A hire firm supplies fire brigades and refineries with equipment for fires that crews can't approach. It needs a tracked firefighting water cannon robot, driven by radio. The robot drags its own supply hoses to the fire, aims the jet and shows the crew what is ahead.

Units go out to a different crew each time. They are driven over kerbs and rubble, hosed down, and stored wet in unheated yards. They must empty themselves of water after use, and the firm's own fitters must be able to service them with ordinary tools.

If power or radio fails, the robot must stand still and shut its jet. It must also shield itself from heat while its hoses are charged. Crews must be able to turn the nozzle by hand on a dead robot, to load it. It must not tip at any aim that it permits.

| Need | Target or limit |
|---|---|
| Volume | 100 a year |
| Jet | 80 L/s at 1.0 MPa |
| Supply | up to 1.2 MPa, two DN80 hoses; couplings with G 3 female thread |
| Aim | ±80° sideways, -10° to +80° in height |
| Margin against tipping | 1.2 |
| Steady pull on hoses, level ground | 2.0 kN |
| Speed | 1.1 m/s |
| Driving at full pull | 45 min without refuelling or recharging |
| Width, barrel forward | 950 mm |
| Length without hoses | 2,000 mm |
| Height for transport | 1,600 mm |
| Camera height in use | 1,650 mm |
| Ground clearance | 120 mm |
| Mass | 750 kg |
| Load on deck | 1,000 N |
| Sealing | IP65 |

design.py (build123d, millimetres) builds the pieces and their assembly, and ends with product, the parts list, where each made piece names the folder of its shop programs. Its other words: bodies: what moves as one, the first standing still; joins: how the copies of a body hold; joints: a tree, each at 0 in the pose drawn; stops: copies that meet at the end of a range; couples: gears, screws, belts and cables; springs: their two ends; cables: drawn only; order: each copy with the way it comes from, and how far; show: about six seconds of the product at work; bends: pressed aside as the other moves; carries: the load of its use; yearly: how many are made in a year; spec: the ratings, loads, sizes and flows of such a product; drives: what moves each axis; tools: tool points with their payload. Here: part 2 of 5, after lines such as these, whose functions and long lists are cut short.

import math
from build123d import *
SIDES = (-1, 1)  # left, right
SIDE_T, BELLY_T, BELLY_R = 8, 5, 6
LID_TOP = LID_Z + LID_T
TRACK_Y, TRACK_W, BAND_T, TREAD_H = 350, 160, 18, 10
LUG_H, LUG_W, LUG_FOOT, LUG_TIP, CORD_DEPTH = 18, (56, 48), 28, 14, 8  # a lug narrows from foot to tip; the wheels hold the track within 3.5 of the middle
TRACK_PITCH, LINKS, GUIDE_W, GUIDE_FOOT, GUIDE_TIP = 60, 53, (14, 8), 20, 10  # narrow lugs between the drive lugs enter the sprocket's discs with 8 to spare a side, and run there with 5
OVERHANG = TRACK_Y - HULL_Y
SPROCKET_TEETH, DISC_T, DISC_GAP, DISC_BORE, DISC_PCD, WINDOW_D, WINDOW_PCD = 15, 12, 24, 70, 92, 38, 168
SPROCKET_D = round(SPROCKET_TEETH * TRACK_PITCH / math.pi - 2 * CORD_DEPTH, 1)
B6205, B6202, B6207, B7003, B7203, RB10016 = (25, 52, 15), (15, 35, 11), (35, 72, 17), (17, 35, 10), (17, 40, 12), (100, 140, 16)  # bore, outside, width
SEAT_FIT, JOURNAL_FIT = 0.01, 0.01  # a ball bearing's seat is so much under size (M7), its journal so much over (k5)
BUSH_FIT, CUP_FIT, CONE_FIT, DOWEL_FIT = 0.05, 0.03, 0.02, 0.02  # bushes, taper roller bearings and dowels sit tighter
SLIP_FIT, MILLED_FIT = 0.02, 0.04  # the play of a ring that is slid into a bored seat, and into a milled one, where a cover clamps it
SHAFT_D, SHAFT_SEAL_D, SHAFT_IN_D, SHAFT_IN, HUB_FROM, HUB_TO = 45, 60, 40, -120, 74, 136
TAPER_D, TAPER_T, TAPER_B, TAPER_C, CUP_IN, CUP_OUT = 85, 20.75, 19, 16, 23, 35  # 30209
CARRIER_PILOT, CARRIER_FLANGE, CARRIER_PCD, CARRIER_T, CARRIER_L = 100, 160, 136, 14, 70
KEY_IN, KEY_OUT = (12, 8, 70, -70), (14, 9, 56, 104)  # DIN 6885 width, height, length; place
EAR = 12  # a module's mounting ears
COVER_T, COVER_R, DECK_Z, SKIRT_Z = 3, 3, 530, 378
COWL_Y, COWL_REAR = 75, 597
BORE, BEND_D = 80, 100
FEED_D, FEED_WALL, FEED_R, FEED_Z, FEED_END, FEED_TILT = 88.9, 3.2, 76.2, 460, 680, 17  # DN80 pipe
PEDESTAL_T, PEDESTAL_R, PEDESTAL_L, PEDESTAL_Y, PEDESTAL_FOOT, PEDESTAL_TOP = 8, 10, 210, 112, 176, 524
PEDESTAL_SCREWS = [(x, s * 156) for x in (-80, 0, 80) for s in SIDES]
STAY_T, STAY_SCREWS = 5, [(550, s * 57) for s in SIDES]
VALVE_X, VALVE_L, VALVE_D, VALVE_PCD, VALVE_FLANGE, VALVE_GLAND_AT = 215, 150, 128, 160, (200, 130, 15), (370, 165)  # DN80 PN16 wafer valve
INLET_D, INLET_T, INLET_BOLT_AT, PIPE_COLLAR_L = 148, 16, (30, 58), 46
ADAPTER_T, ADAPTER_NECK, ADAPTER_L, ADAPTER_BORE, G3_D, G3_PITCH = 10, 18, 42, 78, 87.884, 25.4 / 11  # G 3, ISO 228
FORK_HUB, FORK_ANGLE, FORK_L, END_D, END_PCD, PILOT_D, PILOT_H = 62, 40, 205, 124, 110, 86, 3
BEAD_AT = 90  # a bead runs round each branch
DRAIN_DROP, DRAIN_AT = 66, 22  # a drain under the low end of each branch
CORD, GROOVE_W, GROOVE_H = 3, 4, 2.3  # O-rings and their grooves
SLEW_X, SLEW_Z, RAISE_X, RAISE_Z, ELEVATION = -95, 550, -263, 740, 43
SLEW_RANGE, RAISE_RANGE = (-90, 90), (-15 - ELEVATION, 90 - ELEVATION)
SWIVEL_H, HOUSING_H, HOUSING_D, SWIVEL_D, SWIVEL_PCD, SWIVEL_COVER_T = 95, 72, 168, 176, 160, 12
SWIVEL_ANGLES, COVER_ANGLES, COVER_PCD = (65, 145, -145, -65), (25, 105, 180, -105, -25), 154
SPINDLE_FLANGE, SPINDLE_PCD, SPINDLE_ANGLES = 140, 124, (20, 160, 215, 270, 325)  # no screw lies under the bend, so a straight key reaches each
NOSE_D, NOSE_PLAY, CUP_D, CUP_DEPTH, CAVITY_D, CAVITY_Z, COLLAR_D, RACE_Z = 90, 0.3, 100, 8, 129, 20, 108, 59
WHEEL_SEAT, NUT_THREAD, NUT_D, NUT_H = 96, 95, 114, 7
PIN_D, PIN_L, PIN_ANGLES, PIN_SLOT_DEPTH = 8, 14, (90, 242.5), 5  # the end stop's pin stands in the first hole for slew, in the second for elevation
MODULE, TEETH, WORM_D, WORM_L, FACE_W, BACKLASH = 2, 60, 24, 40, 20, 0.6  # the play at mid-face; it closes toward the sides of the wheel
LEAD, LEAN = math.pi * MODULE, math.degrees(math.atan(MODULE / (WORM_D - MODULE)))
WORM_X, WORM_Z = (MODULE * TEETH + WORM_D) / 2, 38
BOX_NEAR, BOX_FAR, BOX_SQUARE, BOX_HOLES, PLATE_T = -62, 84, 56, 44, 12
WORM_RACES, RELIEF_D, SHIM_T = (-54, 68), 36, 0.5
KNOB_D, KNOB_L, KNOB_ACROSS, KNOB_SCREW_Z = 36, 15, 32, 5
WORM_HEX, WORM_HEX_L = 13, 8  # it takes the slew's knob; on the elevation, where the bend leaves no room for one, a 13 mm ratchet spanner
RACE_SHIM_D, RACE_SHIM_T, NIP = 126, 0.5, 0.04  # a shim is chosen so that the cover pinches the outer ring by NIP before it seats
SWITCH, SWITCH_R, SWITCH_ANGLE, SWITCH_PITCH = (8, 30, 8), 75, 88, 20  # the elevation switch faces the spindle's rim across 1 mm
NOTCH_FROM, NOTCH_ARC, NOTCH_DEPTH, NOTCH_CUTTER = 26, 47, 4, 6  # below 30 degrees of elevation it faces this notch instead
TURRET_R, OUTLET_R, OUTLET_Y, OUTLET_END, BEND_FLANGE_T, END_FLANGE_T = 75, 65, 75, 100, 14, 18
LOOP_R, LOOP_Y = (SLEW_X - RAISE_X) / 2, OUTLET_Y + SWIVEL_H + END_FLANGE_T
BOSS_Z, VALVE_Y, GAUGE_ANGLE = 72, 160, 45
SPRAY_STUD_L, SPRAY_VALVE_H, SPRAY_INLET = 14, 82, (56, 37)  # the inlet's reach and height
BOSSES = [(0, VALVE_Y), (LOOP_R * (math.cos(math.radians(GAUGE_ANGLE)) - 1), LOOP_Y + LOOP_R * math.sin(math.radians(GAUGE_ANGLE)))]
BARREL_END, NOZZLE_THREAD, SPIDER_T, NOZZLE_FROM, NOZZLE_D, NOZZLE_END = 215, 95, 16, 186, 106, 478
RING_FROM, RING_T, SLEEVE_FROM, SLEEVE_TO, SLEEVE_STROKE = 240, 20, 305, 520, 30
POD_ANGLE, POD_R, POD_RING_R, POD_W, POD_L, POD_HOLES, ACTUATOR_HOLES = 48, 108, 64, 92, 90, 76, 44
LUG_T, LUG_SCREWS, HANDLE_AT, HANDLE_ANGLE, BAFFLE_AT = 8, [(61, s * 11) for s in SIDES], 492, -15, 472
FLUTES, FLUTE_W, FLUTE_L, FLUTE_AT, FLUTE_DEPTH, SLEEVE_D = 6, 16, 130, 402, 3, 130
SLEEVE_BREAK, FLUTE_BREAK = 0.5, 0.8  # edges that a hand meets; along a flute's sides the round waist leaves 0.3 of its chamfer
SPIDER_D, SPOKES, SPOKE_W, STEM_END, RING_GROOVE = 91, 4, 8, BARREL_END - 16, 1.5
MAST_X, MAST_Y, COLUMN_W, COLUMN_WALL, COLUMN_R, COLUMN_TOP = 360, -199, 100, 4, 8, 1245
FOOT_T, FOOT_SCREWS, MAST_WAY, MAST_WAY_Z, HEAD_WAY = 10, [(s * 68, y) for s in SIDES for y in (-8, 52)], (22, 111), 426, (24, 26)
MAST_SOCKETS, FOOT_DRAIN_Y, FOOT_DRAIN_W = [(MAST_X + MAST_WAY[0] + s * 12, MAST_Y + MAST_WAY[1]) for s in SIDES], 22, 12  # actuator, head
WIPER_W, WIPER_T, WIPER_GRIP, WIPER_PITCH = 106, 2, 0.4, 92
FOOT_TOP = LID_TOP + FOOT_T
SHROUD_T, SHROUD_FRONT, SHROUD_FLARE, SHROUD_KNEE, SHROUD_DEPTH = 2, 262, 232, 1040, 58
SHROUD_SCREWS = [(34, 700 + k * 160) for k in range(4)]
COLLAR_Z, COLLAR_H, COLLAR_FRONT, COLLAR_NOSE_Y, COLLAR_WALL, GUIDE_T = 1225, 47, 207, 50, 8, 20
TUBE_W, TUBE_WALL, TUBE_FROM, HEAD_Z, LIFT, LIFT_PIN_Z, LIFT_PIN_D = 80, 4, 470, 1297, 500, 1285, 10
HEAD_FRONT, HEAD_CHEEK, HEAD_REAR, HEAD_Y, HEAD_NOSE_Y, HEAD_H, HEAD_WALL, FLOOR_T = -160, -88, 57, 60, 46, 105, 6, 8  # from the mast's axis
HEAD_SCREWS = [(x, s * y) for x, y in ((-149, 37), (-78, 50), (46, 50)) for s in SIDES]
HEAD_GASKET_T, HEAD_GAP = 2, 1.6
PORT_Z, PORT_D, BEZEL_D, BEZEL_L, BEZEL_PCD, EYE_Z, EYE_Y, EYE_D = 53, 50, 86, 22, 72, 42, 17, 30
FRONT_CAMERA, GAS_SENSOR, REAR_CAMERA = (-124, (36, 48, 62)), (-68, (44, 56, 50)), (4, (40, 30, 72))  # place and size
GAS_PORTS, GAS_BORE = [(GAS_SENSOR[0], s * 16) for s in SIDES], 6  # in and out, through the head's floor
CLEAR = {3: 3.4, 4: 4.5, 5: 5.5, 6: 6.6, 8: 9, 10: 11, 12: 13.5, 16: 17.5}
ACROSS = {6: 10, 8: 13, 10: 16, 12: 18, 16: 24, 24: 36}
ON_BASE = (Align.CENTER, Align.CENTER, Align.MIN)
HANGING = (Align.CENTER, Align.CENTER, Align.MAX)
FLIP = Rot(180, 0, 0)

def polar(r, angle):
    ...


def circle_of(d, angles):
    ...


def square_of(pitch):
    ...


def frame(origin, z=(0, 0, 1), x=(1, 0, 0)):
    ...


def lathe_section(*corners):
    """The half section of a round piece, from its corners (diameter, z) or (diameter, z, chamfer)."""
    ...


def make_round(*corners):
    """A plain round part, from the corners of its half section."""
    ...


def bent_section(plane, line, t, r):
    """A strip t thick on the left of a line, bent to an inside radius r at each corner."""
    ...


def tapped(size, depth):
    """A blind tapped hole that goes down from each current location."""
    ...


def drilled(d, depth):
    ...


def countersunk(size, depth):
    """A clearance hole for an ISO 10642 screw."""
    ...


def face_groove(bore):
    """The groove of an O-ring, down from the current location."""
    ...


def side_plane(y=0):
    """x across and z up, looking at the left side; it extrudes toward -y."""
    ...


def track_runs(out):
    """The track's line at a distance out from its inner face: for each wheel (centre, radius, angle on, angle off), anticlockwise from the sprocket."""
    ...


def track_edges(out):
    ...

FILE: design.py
def track_stations(shift=0.0):
    """One place a pitch on the line of the cords, with y pointing out of the loop."""
    edges, places = track_edges(CORD_DEPTH), []
    for k in range(LINKS):
        along = (k + shift) * TRACK_PITCH
        for edge in edges:
            if along <= edge.length:
                break
            along -= edge.length
        way = edge.tangent_at(along / edge.length)
        places.append(Location(edge.position_at(along / edge.length), math.degrees(math.atan2(-way.Y, -way.X))))
    return places


SPROCKET_PHASE = track_runs(0)[0][2]


def track_lug(widths, foot, tip):
    """A lug below the line of the cords; all four of its sides slope."""
    with BuildPart() as lug:
        for depth, length, width in zip((CORD_DEPTH - 2, CORD_DEPTH + LUG_H), (foot, tip), widths):
            with BuildSketch(Plane.XZ.offset(depth)):
                Rectangle(length, width)
        loft(ruled=True)
    return lug.part


def make_track():
    with BuildPart() as track:
        with BuildSketch():
            add(Face(Wire(track_edges(BAND_T))))
            add(Face(Wire(track_edges(0))), mode=Mode.SUBTRACT)
        extrude(amount=TRACK_W / 2, both=True)
        for shift, lug in ((0, track_lug(LUG_W, LUG_FOOT, LUG_TIP)), (0.5, track_lug(GUIDE_W, GUIDE_FOOT, GUIDE_TIP))):
            with Locations(*track_stations(shift)):
                add(lug)
        root, crown = BAND_T - CORD_DEPTH - 4, BAND_T - CORD_DEPTH + TREAD_H
        for half, shift in zip(SIDES, (1 / 3, 5 / 6)):  # the tread bars of the two halves are staggered
            with BuildSketch(Plane.XY.offset(half * 2)):
                with Locations(*track_stations(shift)):
                    Polygon((-18, root), (18, root), (11, crown), (-11, crown), align=None)
            extrude(amount=half * (TRACK_W / 2 - 6))
    return track.part


# ---------------------------------------------------------------- track drive

def make_sprocket_disc():
    tip, root = SPROCKET_D / 2, SPROCKET_D / 2 - LUG_H - 2
    with BuildPart() as disc:
        with BuildSketch() as plate:
            Circle(tip)
            with PolarLocations(0, SPROCKET_TEETH):
                Polygon((root, -8), (tip + 2, -19), (tip + 2, 19), (root, 8), align=None, mode=Mode.SUBTRACT)
            fillet(plate.vertices(), 5)
            Circle((DISC_BORE + 0.3) / 2, mode=Mode.SUBTRACT)
            with PolarLocations(WINDOW_PCD / 2, 6, start_angle=30):
                Circle(WINDOW_D / 2, mode=Mode.SUBTRACT)
        extrude(amount=DISC_T)
        with PolarLocations(DISC_PCD / 2, 6):
            Hole(CLEAR[8] / 2)
    return disc.part


def make_sprocket_hub():
    inner, outer, bore = OVERHANG - DISC_GAP / 2, OVERHANG + DISC_GAP / 2, SHAFT_D
    with BuildPart() as hub:
        revolve(lathe_section((bore, HUB_FROM, 1), (DISC_BORE, HUB_FROM, 1), (DISC_BORE, inner), (112, inner, 1), (112, outer, 1), (DISC_BORE, outer), (DISC_BORE, HUB_TO, 1), (bore, HUB_TO, 1)), Axis.Z)
        with Locations((0, 0, HUB_FROM)):
            Box(SHAFT_D / 2 + 3.8, KEY_OUT[0], HUB_TO - HUB_FROM, align=(Align.MIN, Align.CENTER, Align.MIN), mode=Mode.SUBTRACT)
        with PolarLocations(DISC_PCD / 2, 6):
            Hole(8 / 2, depth=HUB_TO)
    return hub.part


def key_place(key, d):
    """The floor of a keyseat on a shaft along z."""
    return frame((d / 2 - key[1] / 2 - 1, 0, key[3]), (1, 0, 0), (0, 0, 1))


def make_key(key):
    with BuildPart() as bar:
        with BuildSketch():
            SlotOverall(key[2], key[0])
        extrude(amount=key[1])
    return bar.part


NUT_SEAT = CUP_IN - TAPER_T


def make_sprocket_shaft():  # its two taper bearings alone locate it; the inner end floats in the gearbox
    collar, end, journal = CUP_OUT + TAPER_T, HUB_TO - 2, SHAFT_D + CONE_FIT
    with BuildPart() as shaft:
        revolve(lathe_section((0, SHAFT_IN), (SHAFT_IN_D - 0.03, SHAFT_IN, 1), (SHAFT_IN_D - 0.03, -10), (SHAFT_D, -10, 1), (SHAFT_D, NUT_SEAT), (42.6, NUT_SEAT), (42.6, NUT_SEAT + 4), (journal, NUT_SEAT + 4),
                              (journal, collar), (SHAFT_SEAL_D, collar, 1.5), (SHAFT_SEAL_D, HUB_FROM, 1.5), (SHAFT_D - 0.03, HUB_FROM), (SHAFT_D - 0.03, end, 1), (0, end)), Axis.Z)
        with Locations((0, 0, end)):
            tapped(12, 22)
        for key, d in ((KEY_IN, SHAFT_IN_D), (KEY_OUT, SHAFT_D)):
            add(key_place(key, d) * make_key(key), mode=Mode.SUBTRACT)
    return shaft.part


def make_bearing_carrier():
    seat = TAPER_D - CUP_FIT
    with BuildPart() as carrier:
        revolve(lathe_section((seat, -SIDE_T / 2, 1), (CARRIER_PILOT, -SIDE_T / 2, 1), (CARRIER_PILOT, 0), (CARRIER_FLANGE, 0, 1), (CARRIER_FLANGE, CARRIER_T, 1), (104, CARRIER_T), (104, CARRIER_L, 1),
                              (seat, CARRIER_L, 1), (seat, CUP_OUT), (77, CUP_OUT), (77, CUP_IN), (seat, CUP_IN)), Axis.Z)
        with PolarLocations(CARRIER_PCD / 2, 6):
            Hole(CLEAR[10] / 2)
    return carrier.part


def make_end_washer():
    with BuildPart() as washer:
        revolve(lathe_section((CLEAR[12], 0), (62, 0, 0.5), (62, 6, 1.5), (CLEAR[12], 6)), Axis.Z)
    return washer.part


# ---------------------------------------------------------------- feed pipe and inlets

INLET = frame((FEED_END, 0, FEED_Z), (1, 0, -math.tan(math.radians(FEED_TILT))), (0, 1, 0))
FORK = INLET * frame((0, 0, INLET_T), (0, 1, 0), (0, 0, 1))
BRANCHES = [frame(Vector(FORK_HUB, 0) + polar(FORK_L, s * FORK_ANGLE), (*polar(1, s * FORK_ANGLE), 0), (0, 0, 1)) for s in SIDES]
SWIVEL_STUDS, VALVE_BOLTS = circle_of(SWIVEL_PCD, SWIVEL_ANGLES), circle_of(VALVE_PCD, (22.5, 157.5, 202.5, 337.5))
INLET_SCREWS, BRANCH_SCREWS = [(a * INLET_BOLT_AT[0], b * INLET_BOLT_AT[1]) for a in SIDES for b in SIDES], circle_of(END_PCD, range(45, 360, 90))
SPOOL_END, PIPE_FROM = VALVE_X - VALVE_L / 2 - 3, VALVE_X + VALVE_L / 2 + 3


def make_pedestal():
    foot = LID_TOP + PEDESTAL_T
    line = [(PEDESTAL_FOOT, foot), (PEDESTAL_Y, foot), (PEDESTAL_Y, PEDESTAL_TOP), (-PEDESTAL_Y, PEDESTAL_TOP), (-PEDESTAL_Y, foot), (-PEDESTAL_FOOT, foot)]
    with BuildPart() as pedestal:
        extrude(bent_section(Plane.YZ, line, PEDESTAL_T, PEDESTAL_R), PEDESTAL_L / 2, both=True)
        with BuildSketch(Plane.XY.offset(PEDESTAL_TOP)):
            with Locations((PEDESTAL_L / 2, 0)):
                SlotCenterToCenter(PEDESTAL_L, FEED_D + 9)
        extrude(amount=-PEDESTAL_T, mode=Mode.SUBTRACT)
        with Locations(*[(x, y, PEDESTAL_TOP) for x, y in SWIVEL_STUDS]):
            drilled(8, PEDESTAL_T)
        with Locations(*[(x, y, foot) for x, y in PEDESTAL_SCREWS]):
            drilled(CLEAR[10], PEDESTAL_T)
    return pedestal.part


def make_monitor_flange():
    height, seam = SLEW_Z - PEDESTAL_TOP, FEED_Z + FEED_R - PEDESTAL_TOP
    with BuildPart() as flange:
        revolve(lathe_section((140, 0), (SWIVEL_D, 0, 1), (SWIVEL_D, height, 1), (BORE, height, 0.5), (BORE, seam), (116, seam)), Axis.Z)
        with Locations(*SWIVEL_STUDS):
            Hole(CLEAR[8] / 2)
    return flange.part


def make_feed_elbow():  # 3 inch short-radius welding elbow
    with BuildPart() as elbow:
        with BuildSketch():
            with Locations((-FEED_R, 0)):
                Circle(FEED_D / 2)
                Circle(FEED_D / 2 - FEED_WALL, mode=Mode.SUBTRACT)
        revolve(axis=Axis((0, 0, 0), (0, -1, 0)), revolution_arc=90)
    return elbow.part


def straight_pipe(start, end):
    with BuildPart() as pipe:
        with BuildSketch(Plane.YZ.offset(start)):
            Circle(FEED_D / 2)
            Circle(FEED_D / 2 - FEED_WALL, mode=Mode.SUBTRACT)
        extrude(amount=end - start)
    return pipe.part


def make_feed_spool():  # from the valve to the elbow
    return straight_pipe(SLEW_X + FEED_R, SPOOL_END)


def make_valve_flange():  # cut flat to fit under the deck
    with BuildPart() as flange:
        with BuildSketch():
            RectangleRounded(*VALVE_FLANGE[:2], 30)
        extrude(amount=VALVE_FLANGE[2])
        Hole((FEED_D + 0.4) / 2)
        with Locations(*VALVE_BOLTS):
            Hole(CLEAR[16] / 2)
    return flange.part


def make_feed_pipe():
    with BuildPart() as pipe:
        add(straight_pipe(PIPE_FROM, FEED_END + FEED_D))
        split(bisect_by=Plane((FEED_END, 0, 0), z_dir=INLET.z_axis.direction), keep=Keep.BOTTOM)
    return pipe.part


def make_pipe_stay():  # it closes the cowl and carries the pipe's end
    half, top = COWL_Y - COVER_T - 1, DECK_Z - COVER_T - 1
    with BuildPart() as stay:
        extrude(bent_section(side_plane(), [(STAY_SCREWS[0][0] - 16, LID_TOP), (COWL_REAR, LID_TOP), (COWL_REAR, top)], STAY_T, 2 * STAY_T), half, both=True)
        chamfer(stay.edges().filter_by(Axis.X).group_by(Axis.Z)[-1], 21)
        with Locations(frame((COWL_REAR, 0, FEED_Z), (1, 0, 0), (0, 1, 0))):
            drilled(FEED_D + 0.2, STAY_T)
        with Locations(*[(x, y, LID_TOP + STAY_T) for x, y in STAY_SCREWS]):
            drilled(CLEAR[10], STAY_T)
    return stay.part


def make_pipe_collar():
    with BuildPart() as collar:
        revolve(lathe_section((126, 0), (134, 0), (134, PIPE_COLLAR_L, 4), (FEED_D + 0.4, PIPE_COLLAR_L), (FEED_D + 0.4, PIPE_COLLAR_L - 5), (126, PIPE_COLLAR_L - 5)), Axis.Z)
    return collar.part


def make_inlet_flange():
    with BuildPart() as flange:
        revolve(lathe_section((BORE, 0), (INLET_D, 0, 1), (INLET_D, INLET_T, 1), (PILOT_D - 0.1, INLET_T), (PILOT_D - 0.1, INLET_T + PILOT_H - 0.5, 0.5), (BORE, INLET_T + PILOT_H - 0.5)), Axis.Z)
        with Locations((0, 0, INLET_T)):
            face_groove(90)
        with Locations(*INLET_SCREWS):
            Hole(8 / 2)
    return flange.part


def make_inlet_adapter():  # it is screwed to the fork first, and the coupling onto it
    pilot, neck = 0.5 - PILOT_H, G3_D - 3.4
    with BuildPart() as adapter:
        revolve(lathe_section((ADAPTER_BORE, pilot), (PILOT_D - 0.1, pilot, 0.5), (PILOT_D - 0.1, 0), (END_D, 0, 0.5), (END_D, ADAPTER_T, 1), (96, ADAPTER_T), (96, ADAPTER_NECK, 0.5), (neck, ADAPTER_NECK),
                              (neck, ADAPTER_NECK + 5), (G3_D, ADAPTER_NECK + 5), (G3_D, ADAPTER_L, 1.5), (ADAPTER_BORE, ADAPTER_L)), Axis.Z)
        with Locations(FLIP):
            face_groove(90)
        with Locations(*BRANCH_SCREWS):
            Hole(CLEAR[6] / 2)
    return adapter.part


SPOT_D = 14


def screw_seats(t):
    """Spot-faced holes for M8 cap screws in a cast flange, whose face lies at each current location."""
    with BuildPart() as seat:
        revolve(lathe_section((0, 0), (CLEAR[8], 0), (CLEAR[8], 3 - t), (SPOT_D, 3 - t), (SPOT_D, -t - 1), (0, -t - 1)), Axis.Z)
    add(seat.part, mode=Mode.SUBTRACT)


def cast_flange(d, t):
    """A cast flange below its face z = 0; its back is drafted and blends into the pipe."""
    with BuildPart() as flange:
        revolve(lathe_section((0, 0), (d, 0), (d, 3 - t), (BEND_D + 8, -t), (BEND_D - 4, -t - 6), (0, -t - 6)), Axis.Z)
    return flange.part


def cast_boss():
    """The thick end of a cast pipe, below its face z = 0."""
    with BuildPart() as boss:
        revolve(lathe_section((0, 0), (END_D, 0), (END_D, -20), (BEND_D - 4, -34), (0, -34)), Axis.Z)
    return boss.part


FORK_FACE = frame((0, 0, 0), (-1, 0, 0), (0, 1, 0))
DRAINS = [end * frame((-DRAIN_DROP, 0, -DRAIN_AT), (-1, 0, 0), (0, 0, 1)) for end in BRANCHES]


def fork_pipes(d, past=0):
    """The Y's stem, ball and branches at a diameter d."""
    with BuildPart() as pipes:
        with Locations(Pos(FORK_HUB, 0) * Rot(0, 0, 180)):
            Sphere(d / 2 + 7)
        for end, length in ((FORK_FACE, FORK_HUB), *((b, FORK_L) for b in BRANCHES)):
            with Locations(end * Pos(0, 0, past)):
                Cylinder(d / 2, length + past - 8, align=HANGING)
    return pipes.part


def fork_outside():
    with BuildPart() as fork:
        add(fork_pipes(BEND_D, -5))
        add(FORK_FACE * cast_flange(INLET_D, END_FLANGE_T))
        add([end * cast_boss() for end in BRANCHES])
        with Locations(*[end * Pos(0, 0, -BEAD_AT) for end in BRANCHES]):
            add(make_round((0, -12), (BEND_D - 4, -12), (BEND_D + 8, -5), (BEND_D + 8, 5), (BEND_D - 4, 12), (0, 12)))
        with Locations(*DRAINS):
            Cone(18, 14, 22, align=HANGING)
    return fork.part


def make_inlet_fork():
    with BuildPart() as fork:
        add(fork_outside())
        add(fork_pipes(BORE, 1), mode=Mode.SUBTRACT)
        with Locations(FORK_FACE, *BRANCHES):
            drilled(PILOT_D, PILOT_H)
        with Locations(*[FORK_FACE * Pos(x, y) for x, y in INLET_SCREWS]):
            screw_seats(END_FLANGE_T)
        with Locations(*[end * Pos(x, y) for end in BRANCHES for x, y in BRANCH_SCREWS]):
            tapped(6, 12)
        with Locations(*DRAINS):
            drilled(16, DRAIN_DROP - BORE / 2 + 2)
    return fork.part


# ---------------------------------------------------------------- the swivel, used for slew and for elevation

WORM_AXIS = frame((WORM_X, 0, WORM_Z), (0, 1, 0), (-1, 0, 0))
WHEEL_FROM, RACE_TOP, COVER_TOP, SPINDLE_UNDER = WORM_Z - FACE_W / 2, RACE_Z + RB10016[2], HOUSING_H + SWIVEL_COVER_T, SWIVEL_H - 10
WHEEL_KEY = (6, 6, 25, 45)
SWIVEL_SEAT, SWIVEL_JOURNAL, NEAR_SEAT, FAR_SEAT = RB10016[1] + MILLED_FIT, RB10016[0] + JOURNAL_FIT, B7003[1] - SEAT_FIT, B7203[1] + SLIP_FIT
SPINDLE_SCREWS, COVER_SCREWS, PIN_HOLES = circle_of(SPINDLE_PCD, SPINDLE_ANGLES), circle_of(COVER_PCD, COVER_ANGLES), circle_of(SPINDLE_PCD, PIN_ANGLES)
PIN_ARCS = [(PIN_ANGLES[0] + SLEW_RANGE[0], SLEW_RANGE[1] - SLEW_RANGE[0]), (PIN_ANGLES[1] - RAISE_RANGE[1], RAISE_RANGE[1] - RAISE_RANGE[0])]  # start, arc
WEEP_Z, WEEP_D, WEEP_ANGLE, BACK_SEAL_Z, DUST_SEAL_Z, HOUSING_GROOVE = 11, 4, 245, 16.5, 80, 108  # what passes the pressure seal runs out in view, ahead of a second seal
WEEP = Rot(0, 0, WEEP_ANGLE) * frame((HOUSING_D / 2, 0, WEEP_Z), (1, 0, 0), (0, 1, 0))
SWITCH_SEAT = Rot(0, 0, SWITCH_ANGLE) * Pos(SWITCH_R, 0, COVER_TOP)
SWITCH_SCREWS = [(0, s * SWITCH_PITCH / 2) for s in SIDES]
NOTCH_R = (SPINDLE_FLANGE + NOTCH_CUTTER) / 2 - NOTCH_DEPTH
NIPPLE = frame((WORM_X + BOX_SQUARE / 2, 0, WORM_Z), (1, 0, 0), (0, 1, 0))


def make_swivel_housing():
    with BuildPart() as housing:
        with BuildSketch() as plan:
            Circle(HOUSING_D / 2)
            with Locations(*SWIVEL_STUDS):
                Circle((SWIVEL_D - SWIVEL_PCD) / 2)
            with Locations((SWIVEL_PCD / 2 * math.cos(math.radians(SWIVEL_ANGLES[0])), BOX_NEAR)):
                Rectangle(WORM_X + BOX_SQUARE / 2 - polar(SWIVEL_PCD / 2, SWIVEL_ANGLES[0])[0], BOX_FAR - BOX_NEAR, align=(Align.MIN, Align.MIN))
            offset(amount=11)
            offset(amount=-11)  # room for the cutter in the hollows
        extrude(amount=HOUSING_H)
        fillet(housing.edges().filter_by(Axis.Z).group_by(Axis.X)[-1], 4)
        bore = NOSE_D + NOSE_PLAY
        revolve(lathe_section((0, 0), (CUP_D + 1, 0), (CUP_D, 0.5), (CUP_D, CUP_DEPTH), (bore, CUP_DEPTH), (bore, CAVITY_Z - 1), (bore + 2, CAVITY_Z), (CAVITY_D, CAVITY_Z), (CAVITY_D, RACE_Z),
                              (SWIVEL_SEAT, RACE_Z), (SWIVEL_SEAT, HOUSING_H - 0.5), (SWIVEL_SEAT + 1, HOUSING_H), (0, HOUSING_H)), Axis.Z, mode=Mode.SUBTRACT)
        with Locations(FLIP):
            face_groove(HOUSING_GROOVE)
        with Locations(*SWIVEL_STUDS):
            Hole(CLEAR[8] / 2)
        with Locations(*[(x, y, HOUSING_H) for x, y in COVER_SCREWS]):
            tapped(5, 10)
        with Locations(WEEP):
            drilled(WEEP_D, (HOUSING_D - NOSE_D) / 2 + 1)
        with Locations(NIPPLE):
            drilled(6, BOX_SQUARE / 2)
        with Locations(WORM_AXIS * Pos(0, 0, BOX_FAR)):  # stepped, so that each bearing meets only its own seat
            drilled(FAR_SEAT, BOX_FAR - WORM_RACES[1] + 1)
            drilled(RELIEF_D, BOX_FAR - WORM_RACES[0] - B7003[2])
            drilled(NEAR_SEAT, BOX_FAR - WORM_RACES[0])
            drilled(25, BOX_FAR - BOX_NEAR)
            with Locations(*square_of(BOX_HOLES)):
                tapped(4, 11)
    return housing.part


def pin_slots():
    """The arcs in which the end stop's pin runs: one for slew, one for elevation."""
    with BuildSketch() as slots:
        for start, arc in PIN_ARCS:
            SlotArc(CenterArc((0, 0), SPINDLE_PCD / 2, start, arc, mode=Mode.PRIVATE), PIN_D + 0.2)
    return slots.sketch


def make_swivel_cover():  # through a shim it clamps the bearing's split outer ring
    seat, bore, land = SWIVEL_SEAT + 0.04, COLLAR_D + 0.3, RACE_TOP + RACE_SHIM_T
    with BuildPart() as cover:
        revolve(lathe_section((seat, HOUSING_H, 0.5), (SWIVEL_D, HOUSING_H, 0.5), (SWIVEL_D, COVER_TOP, 1), (bore, COVER_TOP, 1), (bore, land + 0.5), (RACE_SHIM_D, land + 0.5), (RACE_SHIM_D, land), (seat, land)), Axis.Z)
        for places, size in ((SWIVEL_STUDS, 8), (COVER_SCREWS, 5)):
            with Locations(*places):
                Hole(CLEAR[size] / 2, depth=COVER_TOP)
        with Locations(*[SWITCH_SEAT * Pos(x, y) for x, y in SWITCH_SCREWS]):
            drilled(3, SWIVEL_COVER_T)
        extrude(Pos(0, 0, COVER_TOP) * pin_slots(), PIN_SLOT_DEPTH, dir=(0, 0, -1), mode=Mode.SUBTRACT)
    return cover.part


def ring_groove(d, root, z, width=GROOVE_W):
    return [(d, z - width / 2), (root, z - width / 2), (root, z + width / 2), (d, z + width / 2)]


def make_spindle():
    seat, pilot, nut = WHEEL_SEAT - SLIP_FIT, SWIVEL_H + PILOT_H - 0.5, WHEEL_FROM - NUT_H
    with BuildPart() as spindle:
        revolve(lathe_section((BORE, 0.5), (NOSE_D, 0.5, 0.8), *ring_groove(NOSE_D, NOSE_D - 4, WEEP_Z, 3), *ring_groove(NOSE_D, NOSE_D + NOSE_PLAY - 5, BACK_SEAL_Z), (NOSE_D, nut), (NUT_THREAD, nut, 1),
                              (NUT_THREAD, WHEEL_FROM), (NUT_THREAD - 2.4, WHEEL_FROM), (NUT_THREAD - 2.4, WHEEL_FROM + 3), (seat, WHEEL_FROM + 3), (seat, RACE_Z + 0.5), (SWIVEL_JOURNAL, RACE_Z + 0.5, 0.8),
                              (SWIVEL_JOURNAL, RACE_TOP), (COLLAR_D, RACE_TOP, 0.5), *ring_groove(COLLAR_D, COLLAR_D + 0.3 - 5, DUST_SEAL_Z), (COLLAR_D, SPINDLE_UNDER), (SPINDLE_FLANGE, SPINDLE_UNDER, 0.5),
                              (SPINDLE_FLANGE, SWIVEL_H, 0.5), (PILOT_D - 0.1, SWIVEL_H), (PILOT_D - 0.1, pilot, 0.5), (BORE, pilot)), Axis.Z)
        with Locations((0, 0, SWIVEL_H)):
            face_groove(90)
            with Locations(*SPINDLE_SCREWS):
                drilled(8, SWIVEL_H - SPINDLE_UNDER)
            with Locations(*PIN_HOLES):
                drilled(PIN_D - DOWEL_FIT, SWIVEL_H - SPINDLE_UNDER)
        with BuildSketch(Plane.XY.offset(SPINDLE_UNDER)):
            SlotArc(CenterArc((0, 0), NOTCH_R, NOTCH_FROM, NOTCH_ARC, mode=Mode.PRIVATE), NOTCH_CUTTER)
        extrude(amount=SWIVEL_H - SPINDLE_UNDER, mode=Mode.SUBTRACT)
        add(key_place(WHEEL_KEY, WHEEL_SEAT) * make_key(WHEEL_KEY), mode=Mode.SUBTRACT)
    return spindle.part


NUT_HOLES = [Pos(s * (NUT_THREAD + NUT_D) / 4, 0, NUT_H) for s in SIDES]


def make_spindle_nut():  # it clamps the wheel and the bearing's inner ring
    with BuildPart() as nut:
        revolve(lathe_section((NUT_THREAD, 0), (NUT_D, 0, 0.5), (NUT_D, NUT_H, 0.5), (NUT_THREAD, NUT_H)), Axis.Z)
        with Locations(*NUT_HOLES):
            drilled(4, NUT_H)  # for a pin spanner
    return nut.part


def tooth_gap():
    """The involute gap on +x, carried round the worm's axis and leaning as the thread does halfway from the pitch line to the wheel's tips."""
    pitch = MODULE * TEETH / 2
    base = pitch * math.cos(math.radians(20))
    involute = lambda r: math.tan(math.acos(base / r)) - math.acos(base / r)
    half = lambda r: math.degrees((LEAD / 2 + BACKLASH) / (2 * pitch) - involute(pitch) + involute(r))
    left, right = ([polar(r, s * half(r)) for r in (pitch - 1.2 * MODULE, pitch, pitch + 1.2 * MODULE)] for s in SIDES)
    with BuildPart() as gap:
        with BuildSketch():
            with BuildLine():
                ThreePointArc(*left)
                Line(left[-1], right[-1])
                ThreePointArc(*right)
                Line(right[0], left[0])
            make_face()
        revolve(axis=Axis((WORM_X, 0, 0), (0, 1, 0)))
    return Rot(-LEAN, 0, 0) * gap.part


def make_worm_wheel():  # throated, so that the worm bears on it along lines: 280 MPa at 120 N m
    rim, hub, top = MODULE * (TEETH + 2.5), 112, RACE_Z - WORM_Z
    with BuildPart() as wheel:
        revolve(lathe_section((WHEEL_SEAT, -FACE_W / 2, 0.5), (rim, -FACE_W / 2), (rim, FACE_W / 2), (hub, FACE_W / 2), (hub, top), (WHEEL_SEAT, top, 0.5)), Axis.Z)
        Torus(WORM_X, WORM_D / 2 - MODULE, mode=Mode.SUBTRACT)
        gap = tooth_gap()
        with PolarLocations(0, TEETH, start_angle=180 / TEETH):
            add(gap, mode=Mode.SUBTRACT)
        Box(WHEEL_SEAT / 2 + 2.4, WHEEL_KEY[0], HOUSING_H, align=(Align.MIN, Align.CENTER, Align.CENTER), mode=Mode.SUBTRACT)
    return wheel.part


WORM_TIP, WORM_ROOT, WORM_ENDS, TANG = WORM_D + 2 * MODULE, WORM_D - 2.5 * MODULE, (-72, 92), (6, 8)
NEAR_JOURNAL, FAR_JOURNAL = B7003[0] - SLIP_FIT, B7203[0] + JOURNAL_FIT  # the near one slides into its bearing as the worm is screwed into the mesh
CLIP_ROOT, CLIP_SLOT, CLIP_Z = 16.2, 1.1, WORM_RACES[0] - 0.6  # DIN 471 17; where no knob does so, a circlip keeps the near bearing's inner ring on


def worm_blank(stock=0):
    near, far, d, far_d, neck = WORM_RACES[0] + B7003[2], WORM_RACES[1], NEAR_JOURNAL + 2 * stock, FAR_JOURNAL + 2 * stock, WORM_ROOT - 0.4
    with BuildPart() as blank:
        revolve(lathe_section((0, WORM_ENDS[0]), (d, WORM_ENDS[0], 1 + stock), *ring_groove(d, CLIP_ROOT, CLIP_Z, CLIP_SLOT), (d, near), (19.4, near), (19.4, near + 4), (neck, near + 4), (neck, -WORM_L / 2),
                              (WORM_TIP, -WORM_L / 2, 1), (WORM_TIP, WORM_L / 2, 1), (neck, WORM_L / 2), (neck, 32), (21, 32), (21, far), (far_d, far), (far_d, WORM_ENDS[1], 1 + stock), (0, WORM_ENDS[1])), Axis.Z)
    return blank.part


def make_worm():  # single start, right hand
    width = lambda d: LEAD / 4 + (d - WORM_D) / 2 * math.tan(math.radians(20))
    out = WORM_TIP + 1
    with BuildPart() as turn:
        sweep(lathe_section((WORM_ROOT, -width(WORM_ROOT)), (out, -width(out)), (out, width(out)), (WORM_ROOT, width(WORM_ROOT))), Helix(LEAD, LEAD, WORM_D / 2, mode=Mode.PRIVATE), is_frenet=True)
    with BuildPart() as worm:
        add(worm_blank())
        for k in range(-4, 4):
            add(Pos(0, 0, k * LEAD) * turn.part, mode=Mode.SUBTRACT)
        with Locations((0, 0, WORM_ENDS[1])):
            Box(WORM_TIP, TANG[0] + 0.1, TANG[1], align=HANGING, mode=Mode.SUBTRACT)
        with BuildSketch(Plane.XY.offset(WORM_ENDS[0])):
            Circle(WORM_TIP / 2)
            RegularPolygon(WORM_HEX / 2, 6, major_radius=False, mode=Mode.SUBTRACT)
        extrude(amount=WORM_HEX_L, mode=Mode.SUBTRACT)
    return worm.part

def make_motor_plate():
    with BuildPart() as plate:
        with BuildSketch():
            RectangleRounded(BOX_SQUARE, BOX_SQUARE, 4)
        extrude(amount=PLATE_T)
        Cylinder((B7203[1] - 0.1) / 2, BOX_FAR - WORM_RACES[1] - B7203[2] - SHIM_T, align=HANGING)
        Hole(28 / 2)
        with Locations(*square_of(BOX_HOLES)):
            Hole(CLEAR[4] / 2)
    return plate.part


KNOB_SCREW, KNOB_NOSE = frame((0, -KNOB_ACROSS / 2, KNOB_SCREW_Z), (0, -1, 0)), BOX_NEAR - 1 - WORM_RACES[0]  # the nose reaches in to the bearing's inner ring


def knob_blank():
    bore, step = B7003[0] + 0.1, BOX_NEAR - WORM_ENDS[0] - WORM_HEX_L - 0.5
    with BuildPart() as blank:
        revolve(lathe_section((bore, KNOB_NOSE, 0.5), (22, KNOB_NOSE), (22, 0), (KNOB_D, 0, 4), (KNOB_D, KNOB_L, 2), (WORM_HEX, KNOB_L), (WORM_HEX, step), (bore, step)), Axis.Z)
    return blank.part


def make_hand_knob():  # by hand, or with a socket on its hexagon, it turns the slew's worm when the power is off
    with BuildPart() as knob:
        add(knob_blank())
        with BuildSketch():
            Circle(KNOB_D)
            RegularPolygon(KNOB_ACROSS / 2, 6, major_radius=False, mode=Mode.SUBTRACT)
            RegularPolygon((WORM_HEX + 0.1) / 2, 6, major_radius=False)
        extrude(amount=KNOB_L, mode=Mode.SUBTRACT)
        with Locations(KNOB_SCREW):
            drilled(5, 12)
    return knob.part


# ---------------------------------------------------------------- monitor bends

TURRET_FOOT = frame((0, 0, SLEW_Z + SWIVEL_H - RAISE_Z), (0, 0, -1), (-1, 0, 0))
TURRET_END = frame((-2 * LOOP_R, OUTLET_Y + SWIVEL_H, 0), (0, -1, 0), (math.sin(math.radians(ELEVATION)), 0, math.cos(math.radians(ELEVATION))))
OUTLET_FOOT, OUTLET_FACE = frame((0, OUTLET_Y, 0), (0, 1, 0), (0, 0, 1)), frame((OUTLET_END, 0, 0), (1, 0, 0), (0, 0, 1))
BARREL_SCREWS = circle_of(END_PCD, range(0, 360, 60))


def turret_pipe(d, past=0):
    foot, end = TURRET_FOOT.position - (0, 0, past), TURRET_END.position - (0, past, 0)
    with BuildPart() as pipe:
        with BuildLine():
            Line(foot, (0, 0, -TURRET_R))
            TangentArc((0, 0, -TURRET_R), (0, TURRET_R, 0), tangent=(0, 0, 1))
            Line((0, TURRET_R, 0), (0, LOOP_Y, 0))
            TangentArc((0, LOOP_Y, 0), (-2 * LOOP_R, LOOP_Y, 0), tangent=(0, 1, 0))
            Line((-2 * LOOP_R, LOOP_Y, 0), end)
        with BuildSketch(Plane(foot)):
            Circle(d / 2)
        sweep()
    return pipe.part


def turret_outside():
    with BuildPart() as bend:
        add(turret_pipe(BEND_D, -5))
        add([TURRET_FOOT * cast_flange(SPINDLE_FLANGE, BEND_FLANGE_T), TURRET_END * cast_flange(SWIVEL_D, END_FLANGE_T)])
        with Locations(*[(x, y, 30) for x, y in BOSSES]):
            Cone(21, 18, BOSS_Z - 30, align=ON_BASE)
        fillet(bend.edges(Select.NEW), 4)
    return bend.part


def make_turret_bend():
    with BuildPart() as bend:
        add(turret_outside())
        add(turret_pipe(BORE, 1), mode=Mode.SUBTRACT)
        with Locations(TURRET_FOOT):
            drilled(PILOT_D, PILOT_H)
            with Locations(*SPINDLE_SCREWS):
                screw_seats(BEND_FLANGE_T)
        with Locations(*[TURRET_END * Pos(x, y) for x, y in SWIVEL_STUDS]):
            drilled(8, END_FLANGE_T + 1)
        with Locations((*BOSSES[0], BOSS_Z)):  # blind: the spray valve only stands here
            tapped(20, SPRAY_STUD_L + 2.5)
        with Locations((*BOSSES[1], BOSS_Z)):
            drilled(20, BOSS_Z - 30)  # the gauge's port, M20 x 1.5
    return bend.part


def outlet_pipe(d, past=0):
    with BuildPart() as pipe:
        with BuildLine():
            Line((0, OUTLET_Y + past), (0, OUTLET_R))
            TangentArc((0, OUTLET_R), (OUTLET_R, 0), tangent=(0, -1))
            Line((OUTLET_R, 0), (OUTLET_END + past, 0))
        with BuildSketch(Plane((0, OUTLET_Y + past, 0), x_dir=(1, 0, 0), z_dir=(0, -1, 0))):
            Circle(d / 2)
        sweep()
    return pipe.part


def outlet_outside():
    with BuildPart() as bend:
        add(outlet_pipe(BEND_D, -5))
        add([OUTLET_FOOT * cast_flange(SPINDLE_FLANGE, BEND_FLANGE_T), OUTLET_FACE * cast_boss()])
    return bend.part


def make_outlet_bend():
    with BuildPart() as bend:
        add(outlet_outside())
        add(outlet_pipe(BORE, 1), mode=Mode.SUBTRACT)
        with Locations(OUTLET_FOOT, OUTLET_FACE):
            drilled(PILOT_D, PILOT_H)
        with Locations(*[OUTLET_FOOT * Pos(x, y) for x, y in SPINDLE_SCREWS]):
            screw_seats(BEND_FLANGE_T)
        with Locations(*[OUTLET_FACE * Pos(x, y) for x, y in BARREL_SCREWS]):
            tapped(6, 12)
    return bend.part


# ---------------------------------------------------------------- nozzle

BARREL_FLANGE_T, BARREL_SEAL_Z, SLEEVE_SEAL_Z = 10, NOZZLE_FROM + 5, 440


def make_barrel():
    pilot, back, d = OUTLET_END - PILOT_H + 0.5, OUTLET_END + BARREL_FLANGE_T, NOZZLE_THREAD
    with BuildPart() as barrel:
        revolve(lathe_section((BORE, pilot), (PILOT_D - 0.1, pilot, 0.5), (PILOT_D - 0.1, OUTLET_END), (END_D, OUTLET_END, 0.5), (END_D, back, 1), (98, back), *ring_groove(98, 98.1 - 2 * GROOVE_H, BARREL_SEAL_Z),
                              (98, NOZZLE_FROM + 9), (92, NOZZLE_FROM + 9), (92, NOZZLE_FROM + 14), (d, NOZZLE_FROM + 14), (d, BARREL_END, 1.5), (BORE, BARREL_END)), Axis.Z)
        with Locations(Pos(0, 0, OUTLET_END) * FLIP):
            face_groove(90)
        with Locations(*BARREL_SCREWS):
            Hole(CLEAR[6] / 2, depth=back)
    return barrel.part


def make_nozzle_body():
    floor, seat, d = BARREL_END + SPIDER_T, SPIDER_D + 0.2, NOZZLE_THREAD
    with BuildPart() as body:
        revolve(lathe_section((98.1, NOZZLE_FROM, 1), (116, NOZZLE_FROM, 3), (116, RING_FROM, 1), (NOZZLE_D, RING_FROM), *ring_groove(NOZZLE_D, NOZZLE_D - 2 * RING_GROOVE, RING_FROM + RING_T / 2, 6.2),
                              *ring_groove(NOZZLE_D, NOZZLE_D + 0.2 - 2 * GROOVE_H, SLEEVE_SEAL_Z), (NOZZLE_D, NOZZLE_END, 1.5), (BORE, NOZZLE_END, 4), (BORE, floor), (seat, floor), (seat, BARREL_END + 6),
                              (d + 1, BARREL_END + 6), (d + 1, BARREL_END), (d, BARREL_END), (d, NOZZLE_FROM + 11), (98.1, NOZZLE_FROM + 11)), Axis.Z)
    return body.part


def make_spider():  # its spokes hold the baffle's stem against the pressure
    with BuildPart() as spider:
        with BuildSketch() as plate:
            Circle(SPIDER_D / 2)
            Circle(BORE / 2, mode=Mode.SUBTRACT)
            Circle(13)
            with PolarLocations(BORE / 4 + 2, SPOKES):
                Rectangle(BORE / 2, SPOKE_W)
            fillet([v for v in plate.vertices() if math.hypot(v.X, v.Y) < BORE / 2 + 1], 8.5)
        extrude(amount=SPIDER_T)
        Hole(12.2 / 2)
    return spider.part


def make_baffle_stem():
    low, high = BARREL_END + SPIDER_T, BAFFLE_AT
    with BuildPart() as stem:
        revolve(lathe_section((0, STEM_END), (12, STEM_END, 1), (12, low - 4), (9.4, low - 4), (9.4, low), (18, low), (18, high), (9.4, high), (9.4, high + 4), (12, high + 4), (12, high + 20, 1), (0, high + 20)), Axis.Z)
    return stem.part


SPANNER_HOLES = [Pos(s * 20, 0, BAFFLE_AT + 20) for s in SIDES]


def make_baffle():  # with the body's lip it leaves a ring gap equal to a bore of 48 mm
    with BuildPart() as baffle:
        revolve(lathe_section((12, BAFFLE_AT), (50, BAFFLE_AT), (88, BAFFLE_AT + 15), (88, BAFFLE_AT + 20, 1), (12, BAFFLE_AT + 20)), Axis.Z)
        with Locations(*SPANNER_HOLES):
            drilled(5, 6)
    return baffle.part


HANDLE = Rot(0, 0, HANDLE_ANGLE) * frame((69, 0, HANDLE_AT), (1, 0, 0), (0, 1, 0))

FLUTE_FLOOR = frame((SLEEVE_D / 2 - FLUTE_DEPTH, 0, FLUTE_AT), (1, 0, 0), (0, 0, 1))


def make_sleeve():
    bore = NOZZLE_D + 0.2
    with BuildPart() as sleeve:
        revolve(lathe_section((bore, SLEEVE_FROM, 1.5), (140, SLEEVE_FROM, 2), (140, SLEEVE_FROM + 22, SLEEVE_BREAK), (SLEEVE_D, SLEEVE_FROM + 22), (SLEEVE_D, HANDLE_AT - 14),
                              (140, HANDLE_AT - 14, SLEEVE_BREAK), (140, SLEEVE_TO, 5), (bore + 10, SLEEVE_TO), (bore, SLEEVE_TO - 6)), Axis.Z)
        with BuildSketch(*[Rot(0, 0, 360 * k / FLUTES) * FLUTE_FLOOR for k in range(FLUTES)]):
            SlotOverall(FLUTE_L, FLUTE_W)
        extrude(amount=FLUTE_DEPTH, mode=Mode.SUBTRACT)
        with BuildPart(mode=Mode.PRIVATE) as mouth:
            with BuildSketch():
                SlotOverall(FLUTE_L + 2 * FLUTE_BREAK, FLUTE_W + 2 * FLUTE_BREAK)
            extrude(amount=FLUTE_DEPTH)
            chamfer(mouth.edges().group_by(Axis.Z)[0], FLUTE_BREAK)
        with Locations(*[Rot(0, 0, 360 * k / FLUTES) * FLUTE_FLOOR * up(FLUTE_DEPTH - FLUTE_BREAK) for k in range(FLUTES)]):
            add(mouth.part, mode=Mode.SUBTRACT)
        with Locations(*[Pos(x, y, SLEEVE_FROM) * FLIP for x, y in LUG_SCREWS]):
            tapped(5, 11)
        with Locations(HANDLE):
            Cylinder(7, 3, align=ON_BASE, mode=Mode.SUBTRACT)
            tapped(6, 10.5)
    return sleeve.part


def make_sleeve_handle():
    with BuildPart() as handle:
        revolve(lathe_section((0, -9), (6, -9, 0.6), (6, -2), (4.4, -2), (4.4, 0), (12, 0), (12, 50, 2), (0, 50)), Axis.Z)
    return handle.part


def make_sleeve_lug():
    with BuildPart() as lug:
        with BuildSketch() as plate:
            Polygon((54, -20), (70, -20), (POD_R + 12, -11), (POD_R + 12, 11), (70, 20), (54, 20), align=None)
            fillet(plate.vertices(), 4)
        extrude(amount=LUG_T)
        with Locations(*LUG_SCREWS):
            Hole(CLEAR[5] / 2)
        with Locations((POD_R, 0)):
            Hole(CLEAR[8] / 2)
    return lug.part


RING_SCREWS = [Rot(0, 0, a) * frame((POD_RING_R, 0, RING_T / 2), (1, 0, 0), (0, 1, 0)) for a in (120, 240)]


def make_pod_ring():  # it sits on the nozzle body and is the front wall of the actuator's pod
    with BuildPart() as ring:
        with BuildSketch() as plan:
            Circle(POD_RING_R)
            with Locations((POD_R / 2 + POD_W / 4, 0)):
                Rectangle(POD_R + POD_W / 2, POD_W)
            fillet([v for v in plan.vertices() if v.X > 0 and abs(v.Y) > 1], 9)
        extrude(amount=RING_T)
        Hole((NOZZLE_D + 0.1) / 2)
        with Locations((POD_R, 0)):
            Hole(13 / 2)
            with Locations(*square_of(POD_HOLES), *[(0, s * ACTUATOR_HOLES / 2) for s in SIDES]):
                Hole(CLEAR[4] / 2)
        with Locations(*RING_SCREWS):
            drilled(6, 13)
    return ring.part


def make_pod():
    with BuildPart() as pod:
        with BuildSketch():
            RectangleRounded(POD_W, POD_W, 9)
        extrude(amount=-POD_L)
        chamfer(pod.edges().group_by(Axis.Z)[0], 6)
        with BuildSketch():
            RectangleRounded(POD_W - 12, POD_W - 12, 24)
        extrude(amount=8 - POD_L, mode=Mode.SUBTRACT)
        with Locations(*square_of(POD_HOLES)):
            tapped(4, 12)
        Hole(16 / 2)
    return pod.part


# ---------------------------------------------------------------- mast; x and y are measured from its axis

SHROUD_HOLES = [frame((x, -COLUMN_W / 2, z), (0, -1, 0)) for x, z in SHROUD_SCREWS]
COLUMN_WAY = frame((MAST_WAY[0], COLUMN_W / 2, MAST_WAY_Z), (0, 1, 0))  # the mast's cables leave here, for two sockets beside the foot
COLLAR_HOLES = [frame((x, s * COLUMN_W / 2, COLLAR_Z + 9), (0, s, 0)) for s in SIDES for x in (-25, 25)]
SLIDER_HOLES = [frame((0, s * TUBE_W / 2, TUBE_FROM + GUIDE_T / 2), (0, s, 0)) for s in SIDES]
SLIDER_W, BEAD_ROOM = COLUMN_W - 2 * COLUMN_WALL - 1.2, 1.5
LIFT_BASE, LIFT_FOOT_X, LIFT_FOOT = 12, -14, (24, COLUMN_W / 2 - COLUMN_WALL, 50)  # the actuator hangs clear of the floor, by a foot on the column's inboard wall
LIFT_SCREWS = [frame((LIFT_FOOT_X, LIFT_FOOT[1], LIFT_BASE + LIFT_FOOT[2] / 2 + s * 13), (0, 1, 0)) for s in SIDES]
LIFT_HOLES = [Pos(0, COLUMN_WALL, FOOT_TOP) * screw for screw in LIFT_SCREWS]
SLIDER_SEATS = [frame((0, s * (SLIDER_W / 2 - BEAD_ROOM), GUIDE_T / 2), (0, s, 0)) for s in SIDES]


def make_mast_foot():  # its slot drains the column onto the lid
    length = 170
    with BuildPart() as foot:
        with BuildSketch():
            with Locations((0, 10)):
                RectangleRounded(length, COLUMN_W + 21, 4)
            with Locations((length / 2, FOOT_DRAIN_Y)):
                SlotCenterToCenter(length, FOOT_DRAIN_W, mode=Mode.SUBTRACT)
        extrude(amount=FOOT_T)
        with Locations(*FOOT_SCREWS):
            Hole(CLEAR[10] / 2)
    return foot.part


def make_column():  # precision tube, EN 10305-5
    with BuildPart() as column:
        with BuildSketch(Plane.XY.offset(FOOT_TOP)):
            RectangleRounded(COLUMN_W, COLUMN_W, COLUMN_R)
            RectangleRounded(COLUMN_W - 2 * COLUMN_WALL, COLUMN_W - 2 * COLUMN_WALL, COLUMN_R - COLUMN_WALL, mode=Mode.SUBTRACT)
        extrude(amount=COLUMN_TOP - FOOT_TOP)
        with Locations(*SHROUD_HOLES, *COLLAR_HOLES):
            drilled(4, COLUMN_WALL)
        with Locations(*LIFT_HOLES):
            drilled(CLEAR[6], COLUMN_WALL)
        with Locations(COLUMN_WAY):
            drilled(30, COLUMN_WALL)
    return column.part


def make_shroud():
    face, edge, foot, top = -COLUMN_W / 2 - SHROUD_T, 2 * SHROUD_T, DECK_Z + 0.5, COLLAR_Z - 0.5
    rear, front, flare = COLUMN_W / 2 + SHROUD_T - edge, SHROUD_FRONT - MAST_X + edge, SHROUD_FLARE - MAST_X + edge
    corners = [Vector(x, face, z) for x, z in ((rear, foot), (rear, top), (flare, top), (front, SHROUD_KNEE), (front, foot))]
    with BuildPart() as shroud:
        with BuildSketch(side_plane(face + SHROUD_T)):
            Polygon(*[(p.X, p.Z) for p in corners], align=None)
        extrude(amount=SHROUD_T, dir=(0, -1, 0))
        for a, b, start, end in ((corners[0], corners[1], 0, 0), (corners[2], corners[3], 1, 1), (corners[3], corners[4], 1, 0)):
            way = (b - a).normalized()
            plane = Plane(a + way * start, x_dir=Vector(0, 1, 0).cross(way), z_dir=way)
            extrude(bent_section(plane, [(-5, 0), (edge, 0), (edge, SHROUD_DEPTH)], SHROUD_T, SHROUD_T), (b - a).length - start - end, dir=way)
        with BuildSketch(Plane.YZ.offset(front)):  # a notch lets the two front flanges unfold
            Polygon((face + SHROUD_T, SHROUD_KNEE), (face + SHROUD_DEPTH + 1, SHROUD_KNEE - 7), (face + SHROUD_DEPTH + 1, SHROUD_KNEE + 7), align=None)
        extrude(amount=10, both=True, mode=Mode.SUBTRACT)
        with Locations(*[hole * Pos(0, 0, SHROUD_T) for hole in SHROUD_HOLES]):
            drilled(CLEAR[4], SHROUD_T)
    return shroud.part


def make_mast_collar():  # its nose narrows from a crease, like the head's
    half, front, deep = COLUMN_W / 2 + COLLAR_WALL, COLLAR_FRONT - MAST_X, COLUMN_TOP + GUIDE_T - COLLAR_Z
    with BuildPart() as collar:
        with BuildSketch(Plane.XY.offset(COLLAR_Z)) as plan:
            side = [(front, COLLAR_NOSE_Y), (HEAD_CHEEK, half), (half, half)]
            Polygon(*[(x, -y) for x, y in side], *side[::-1], align=None)
            fillet(plan.vertices(), 6)
        extrude(amount=COLLAR_H)
        with BuildSketch(Plane.XY.offset(COLLAR_Z)):
            RectangleRounded(COLUMN_W + 1.2, COLUMN_W + 1.2, COLUMN_R + 0.6)
            with Locations(((front - half + COLLAR_WALL) / 2, 0)):
                RectangleRounded(-front - half - COLLAR_WALL, COLUMN_W - 12, 10)
        extrude(amount=deep, mode=Mode.SUBTRACT)
        with BuildSketch(Plane.XY.offset(COLLAR_Z)):
            RectangleRounded(TUBE_W + 6, TUBE_W + 6, 8.5)
        extrude(amount=COLLAR_H, mode=Mode.SUBTRACT)
        with Locations(*[hole * Pos(0, 0, COLLAR_WALL) for hole in COLLAR_HOLES]):
            drilled(CLEAR[4], COLLAR_WALL)
        with Locations(*[(x, y, COLLAR_Z + COLLAR_H) for x, y in square_of(WIPER_PITCH)]):
            drilled(4, COLLAR_H - deep)
    return collar.part


def wiper_plate(window, corner):
    with BuildPart() as plate:
        with BuildSketch():
            RectangleRounded(WIPER_W, WIPER_W, 7)
            RectangleRounded(window, window, corner, mode=Mode.SUBTRACT)
        extrude(amount=WIPER_T)
        with Locations(*square_of(WIPER_PITCH)):
            Hole(CLEAR[4] / 2)
    return plate.part


def make_wiper():  # it grips the lift tube, and keeps water and grit out of the column
    return wiper_plate(TUBE_W - 2 * WIPER_GRIP, 5 - WIPER_GRIP)


def make_wiper_frame():
    return wiper_plate(TUBE_W + 6, 8)


def guide_ring(outside, corner, inside):
    with BuildSketch() as ring:
        RectangleRounded(outside, outside, corner)
        RectangleRounded(inside, inside, 4.2, mode=Mode.SUBTRACT)
    return ring.sketch


def make_top_guide():
    with BuildPart() as guide:
        extrude(guide_ring(COLUMN_W, COLUMN_R, TUBE_W + 0.8), GUIDE_T)
    return guide.part


def make_slider():  # it bears at its corners, clear of the column's weld bead, and is milled to the measured bore of each batch of tube
    with BuildPart() as slider:
        with BuildSketch():
            add(guide_ring(SLIDER_W, 5, TUBE_W + 0.5))
            with PolarLocations(SLIDER_W / 2 - BEAD_ROOM + 6, 4):
                RectangleRounded(12, 40, 5, mode=Mode.SUBTRACT)
        extrude(amount=GUIDE_T)
        with Locations(*SLIDER_SEATS):
            countersunk(4, (SLIDER_W - TUBE_W) / 2)
    return slider.part


def make_lift_tube():
    with BuildPart() as tube:
        with BuildSketch(Plane.XY.offset(TUBE_FROM)):
            RectangleRounded(TUBE_W, TUBE_W, 5)
            RectangleRounded(TUBE_W - 2 * TUBE_WALL, TUBE_W - 2 * TUBE_WALL, 5 - TUBE_WALL, mode=Mode.SUBTRACT)
        extrude(amount=HEAD_Z - TUBE_FROM)
        with Locations(*SLIDER_HOLES):
            drilled(4, TUBE_WALL)
        with Locations(frame((0, TUBE_W / 2, LIFT_PIN_Z), (0, 1, 0))):
            drilled(LIFT_PIN_D + 0.2, TUBE_W)
    return tube.part


PIN_CLIP_Z = TUBE_W / 2 + 1


def make_lift_pin():
    end, d = PIN_CLIP_Z + 4, LIFT_PIN_D
    with BuildPart() as pin:
        revolve(lathe_section((0, -end), (d, -end, 0.8), *ring_groove(d, 8, -PIN_CLIP_Z, 1.05), *ring_groove(d, 8, PIN_CLIP_Z, 1.05), (d, end, 0.8), (0, end)), Axis.Z)
    return pin.part


def head_plan(inset=0):
    with BuildSketch() as plan:
        half = [(HEAD_FRONT, HEAD_NOSE_Y), (HEAD_CHEEK, HEAD_Y), (HEAD_REAR, HEAD_Y)]
        Polygon(*[(x, -y) for x, y in half], *half[::-1], align=None)
        if inset:
            offset(amount=-inset, kind=Kind.INTERSECTION)
        fillet(plan.vertices(), 4)
    return plan.sketch


def head_form(inset=0, below=0):
    """The head's outside, or with an inset its room: the top is bevelled along both sides and at the nose."""
    top, bevel = HEAD_H - inset, 20 - 0.6 * inset
    with BuildPart() as form:
        extrude(Pos(0, 0, -below) * head_plan(inset), top + below, dir=(0, 0, 1))
        for s in SIDES:
            split(bisect_by=Plane((0, s * (HEAD_Y - inset - bevel), top), z_dir=(0, s, 1)), keep=Keep.BOTTOM)
        split(bisect_by=Plane((HEAD_FRONT + inset + bevel + 10, 0, top), z_dir=(-1, 0, 1)), keep=Keep.BOTTOM)
    return form.part


HEAD_POSTS, POST_SIZE = [(x, y + math.copysign(3, y)) for x, y in HEAD_SCREWS], (14, 18)


def head_room(below=0):
    with BuildPart() as room:
        add(head_form(HEAD_WALL, below))
        with Locations(*[(x, y, -below) for x, y in HEAD_POSTS]):
            Box(*POST_SIZE, HEAD_H + below, align=ON_BASE, mode=Mode.SUBTRACT)
    return room.part


PORT = frame((HEAD_REAR, 0, PORT_Z), (1, 0, 0), (0, 0, 1))
HEAD_EYES = [frame((HEAD_FRONT, s * EYE_Y, EYE_Z), (-1, 0, 0), (0, 0, 1)) for s in SIDES]
BEZEL_SCREWS = circle_of(BEZEL_PCD, (0, 120, 240))
SENSOR_SCREWS = [(x, s * (size[1] + EAR) / 2) for x, size in (FRONT_CAMERA, GAS_SENSOR, REAR_CAMERA) for s in SIDES]


def make_head():
    with BuildPart() as head:
        add(head_form())
        add(head_room(1), mode=Mode.SUBTRACT)
        with Locations(*[Pos(x, y) * FLIP for x, y in HEAD_SCREWS]):
            tapped(5, 12)
        with Locations(PORT):
            drilled(PORT_D, HEAD_WALL)
            with Locations(*BEZEL_SCREWS):
                drilled(4, HEAD_WALL)
        with Locations(*HEAD_EYES):
            drilled(EYE_D - 6, HEAD_WALL)
            drilled(EYE_D + 0.4, 3)
    return head.part


def make_head_floor():
    with BuildPart() as floor:
        extrude(head_plan(), FLOOR_T, dir=(0, 0, 1))
        with Locations(*HEAD_SCREWS):
            Hole(CLEAR[5] / 2)
        with Locations(*SENSOR_SCREWS):
            Hole(4 / 2)
        with Locations(HEAD_WAY, *GAS_PORTS):  # M12 x 1.5, for the cable's gland and for the gas detector's two filters
            Hole(12 / 2)
    return floor.part


def make_head_gasket():
    room = head_plan(HEAD_WALL) - [Pos(*post) * Rectangle(*POST_SIZE) for post in HEAD_POSTS]
    with BuildPart() as gasket:
        extrude(head_plan() - room, HEAD_GASKET_T, dir=(0, 0, 1))
        with Locations(*HEAD_SCREWS):
            Hole(CLEAR[5] / 2)
    return gasket.part


GLASS_D, GLASS_T, BEZEL_RECESS = 58, 4, (64.6, 1.5)  # the recess takes an O-ring


def make_bezel():
    with BuildPart() as bezel:
        revolve(lathe_section((GLASS_D + 0.4, BEZEL_RECESS[1]), BEZEL_RECESS, (BEZEL_RECESS[0], 0), (BEZEL_D, 0), (BEZEL_D, BEZEL_L, 2), (PORT_D + 6, BEZEL_L), (PORT_D - 2, BEZEL_L - 5), (PORT_D - 2, BEZEL_L - 8), (GLASS_D + 0.4, BEZEL_L - 8)), Axis.Z)
        with Locations(*[(x, y, BEZEL_L) for x, y in BEZEL_SCREWS]):
            countersunk(4, BEZEL_L)
    return bezel.part


# ---------------------------------------------------------------- bought parts, by their outsides and mountings

def hexagon(across, height, mode=Mode.ADD):
    """A hexagonal prism up from each current location."""
    with BuildPart() as prism:
        with BuildSketch(Plane.XY):
            RegularPolygon(across / 2, 6, major_radius=False)
        extrude(amount=height)
    add(prism.part, mode=mode)


def make_screw(standard, size, length):
    """ISO 4762 cap, 7380 button, 10642 countersunk, 4017 hexagon or 4026 set screw."""
    tip = [(size, -length, size / 10), (0, -length)]
    cap, button = {3: 5.5, 4: 7, 5: 8.5, 6: 10, 8: 13, 10: 16}.get(size), {3: 5.7, 4: 7.6, 5: 9.5, 8: 14}.get(size)
    heads = {4762: lambda: [(0, size), (cap, size, size / 12), (cap, 0), (size, 0)],
             7380: lambda: [(0, 0.55 * size), (0.8 * size, 0.55 * size), (0.85 * button, 0.3 * size), (button, 0.08 * size), (button, 0), (size, 0)],
             10642: lambda: [(0, 0), (2.24 * size, 0), (size, -0.62 * size)]}
    corners = heads.get(standard, lambda: [(0, 0), (size, 0)])()
    with BuildPart() as screw:
        revolve(lathe_section(*corners, *tip), Axis.Z)
        if standard == 4017:
            hexagon(ACROSS[size], {12: 7.5, 16: 10}[size])
        else:
            key = size * (0.8 if standard == 4762 else 0.5 if standard == 4026 else 0.6)
            with Locations((0, 0, corners[0][1] - 0.4 * size)):
                hexagon(key, size, Mode.SUBTRACT)
    return screw.part


def make_nut(size, across, height):
    with BuildPart() as nut:
        hexagon(across, height)
        Hole(size / 2)
    return nut.part
